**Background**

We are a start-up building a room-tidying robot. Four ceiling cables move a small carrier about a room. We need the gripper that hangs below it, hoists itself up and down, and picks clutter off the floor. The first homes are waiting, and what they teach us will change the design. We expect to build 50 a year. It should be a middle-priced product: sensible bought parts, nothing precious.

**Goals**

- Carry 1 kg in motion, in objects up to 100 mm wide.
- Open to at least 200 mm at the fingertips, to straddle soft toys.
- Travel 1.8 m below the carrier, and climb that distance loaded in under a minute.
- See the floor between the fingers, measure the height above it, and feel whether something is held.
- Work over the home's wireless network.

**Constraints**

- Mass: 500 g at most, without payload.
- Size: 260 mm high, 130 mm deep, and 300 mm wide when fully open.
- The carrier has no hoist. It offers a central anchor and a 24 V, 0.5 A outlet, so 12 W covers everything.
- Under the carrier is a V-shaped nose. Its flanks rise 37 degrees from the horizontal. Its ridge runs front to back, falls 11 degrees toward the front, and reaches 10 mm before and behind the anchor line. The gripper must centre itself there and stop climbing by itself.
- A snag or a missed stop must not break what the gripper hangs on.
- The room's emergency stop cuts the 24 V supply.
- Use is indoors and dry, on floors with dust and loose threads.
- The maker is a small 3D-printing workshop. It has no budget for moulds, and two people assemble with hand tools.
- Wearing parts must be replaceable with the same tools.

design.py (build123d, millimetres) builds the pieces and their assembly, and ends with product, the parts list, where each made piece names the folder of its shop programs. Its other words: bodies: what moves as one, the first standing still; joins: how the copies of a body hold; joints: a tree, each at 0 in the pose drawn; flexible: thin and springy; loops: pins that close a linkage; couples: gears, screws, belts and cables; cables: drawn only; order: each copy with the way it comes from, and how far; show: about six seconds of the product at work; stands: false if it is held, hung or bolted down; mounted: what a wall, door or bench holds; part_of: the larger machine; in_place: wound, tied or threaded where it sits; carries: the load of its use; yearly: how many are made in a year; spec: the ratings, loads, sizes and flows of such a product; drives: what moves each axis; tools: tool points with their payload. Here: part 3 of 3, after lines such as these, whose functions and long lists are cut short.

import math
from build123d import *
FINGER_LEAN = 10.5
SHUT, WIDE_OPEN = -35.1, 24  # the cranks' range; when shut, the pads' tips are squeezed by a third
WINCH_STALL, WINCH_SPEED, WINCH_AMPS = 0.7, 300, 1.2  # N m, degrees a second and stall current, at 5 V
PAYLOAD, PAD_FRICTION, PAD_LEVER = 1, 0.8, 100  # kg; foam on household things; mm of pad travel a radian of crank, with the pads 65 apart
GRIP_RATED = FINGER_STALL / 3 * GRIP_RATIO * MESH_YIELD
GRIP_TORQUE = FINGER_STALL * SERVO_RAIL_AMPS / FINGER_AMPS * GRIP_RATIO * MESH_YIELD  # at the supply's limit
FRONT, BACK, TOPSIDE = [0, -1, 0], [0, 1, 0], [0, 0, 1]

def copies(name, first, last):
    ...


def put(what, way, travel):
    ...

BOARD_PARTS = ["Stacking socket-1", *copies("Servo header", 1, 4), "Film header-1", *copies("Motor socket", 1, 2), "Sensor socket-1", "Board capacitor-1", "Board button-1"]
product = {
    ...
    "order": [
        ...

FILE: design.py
        {"group": "plain finger", "steps": [{"put": ["Plain finger-1"]}, put(["Finger pad-1", *copies("Edge strip", 1, 2)], [-1, 0, 0], 30), put("Knuckle spacer-1", [1, 0, 0], 15)]},
        put("@plain finger", [0.3, 0, -1], 60),
        {"group": "sensor finger", "steps": [{"put": ["Sensor finger-1"]}, put(["Pressure film-1", *copies("Edge strip", 3, 4)], [1, 0, -math.tan(math.radians(FINGER_LEAN))], 30), put("Sensor pad-1", [1, 0, 0], 30), put("Knuckle spacer-2", [-1, 0, 0], 15)]},
        put("@sensor finger", [-0.3, 0, -1], 60),
        put(copies("Finger screw", 1, 2) + copies("Knuckle screw", 1, 2), FRONT, 45),
        put(copies("Finger nut", 1, 2) + copies("Link nut", 3, 4), BACK, 10),
        put("Tail plug-1", [-1, 0, math.tan(math.radians(FINGER_LEAN))], 15),
        {"group": "finger drive", "steps": [
            {"put": ["Finger servo case-1", "Finger servo case screws-1", "Finger servo output-1"]},
            put("Finger servo horn-1", FRONT, 10),
            put("Pinion-1", FRONT, 10),
            put("Pinion screw-1", FRONT, 30)]},
        put("@finger drive", BACK, 45),  # the servo is run to the fingers' angle first; the arms give a little as the chamfered teeth enter
        put(["Ear washer-5", "Ear washer-7"], BACK, 30),
        {"put": ["Ear washer-6", "Ear washer-8"], "path": [[0, 2, 0], [-25, 0, 0]]},
        put(["Short screw-5", "Short screw-7"], BACK, 45),
        {"put": ["Short screw-6", "Short screw-8"], "path": [[0, 10, 0], [-25, 0, 0]]},
        put(copies("Lower standoff", 1, 4), FRONT, 10),
        put(["Computer-1", "Computer parts-1", "Computer header-1"], FRONT, 40),
        put("Memory card-1", [1, 0, 0], 30),
        put(copies("Upper standoff", 1, 4), FRONT, 30),
        {"group": "board", "steps": [
            {"put": ["Servo board-1", *BOARD_PARTS]},
            put("Supply socket-1", BACK, 10)]},
        put("@board", FRONT, 30),
        put(copies("Board screw", 1, 4), FRONT, 20),
        put("Supply plug-1", [1, 0, 0], 10),
        put("Sensor plug-1", [-1, 0, 0], 10),
        put("Encoder plug-1", TOPSIDE, 8),
        put([*copies("Servo plug", 1, 2), "Film plug-1"], FRONT, 20),
        put("Switch plug-1", FRONT, 20),
        put("Film resistor-1", FRONT, 20),
        {"put": ["Flat cable-1"], "in_place": "threaded"},
        put("Inline connector-1", FRONT, 20),
        put("Tether plug-1", TOPSIDE, 20),
    ],
    "show": [
        {"move": {"grip": WIDE_OPEN, "winch": -360}, "seconds": 1.5},
        {"move": {"grip": SHUT}, "seconds": 1.5},
        {"move": {"winch": 0}, "seconds": 1.2, "steady": True},
        {"move": {"grip": WIDE_OPEN}, "seconds": 1},
        {"move": {"grip": 0}, "seconds": 0.8},
    ],
    "spec": {
        "grams": 400,
        "volts": 24,
        "watts": 12,
        "work": [{"drive": "grip", "by": "motor", "out": "right arm", "travel": WIDE_OPEN - SHUT, "newtons": round(9.81 * PAYLOAD / PAD_FRICTION * PAD_LEVER), "rated": 1000 * GRIP_RATED}],  # both pads' squeeze
        "loads": [{"joint": "grip", "newton_metres": GRIP_TORQUE}, {"joint": "winch", "newton_metres": WINCH_STALL}],  # each stalled
    },
}
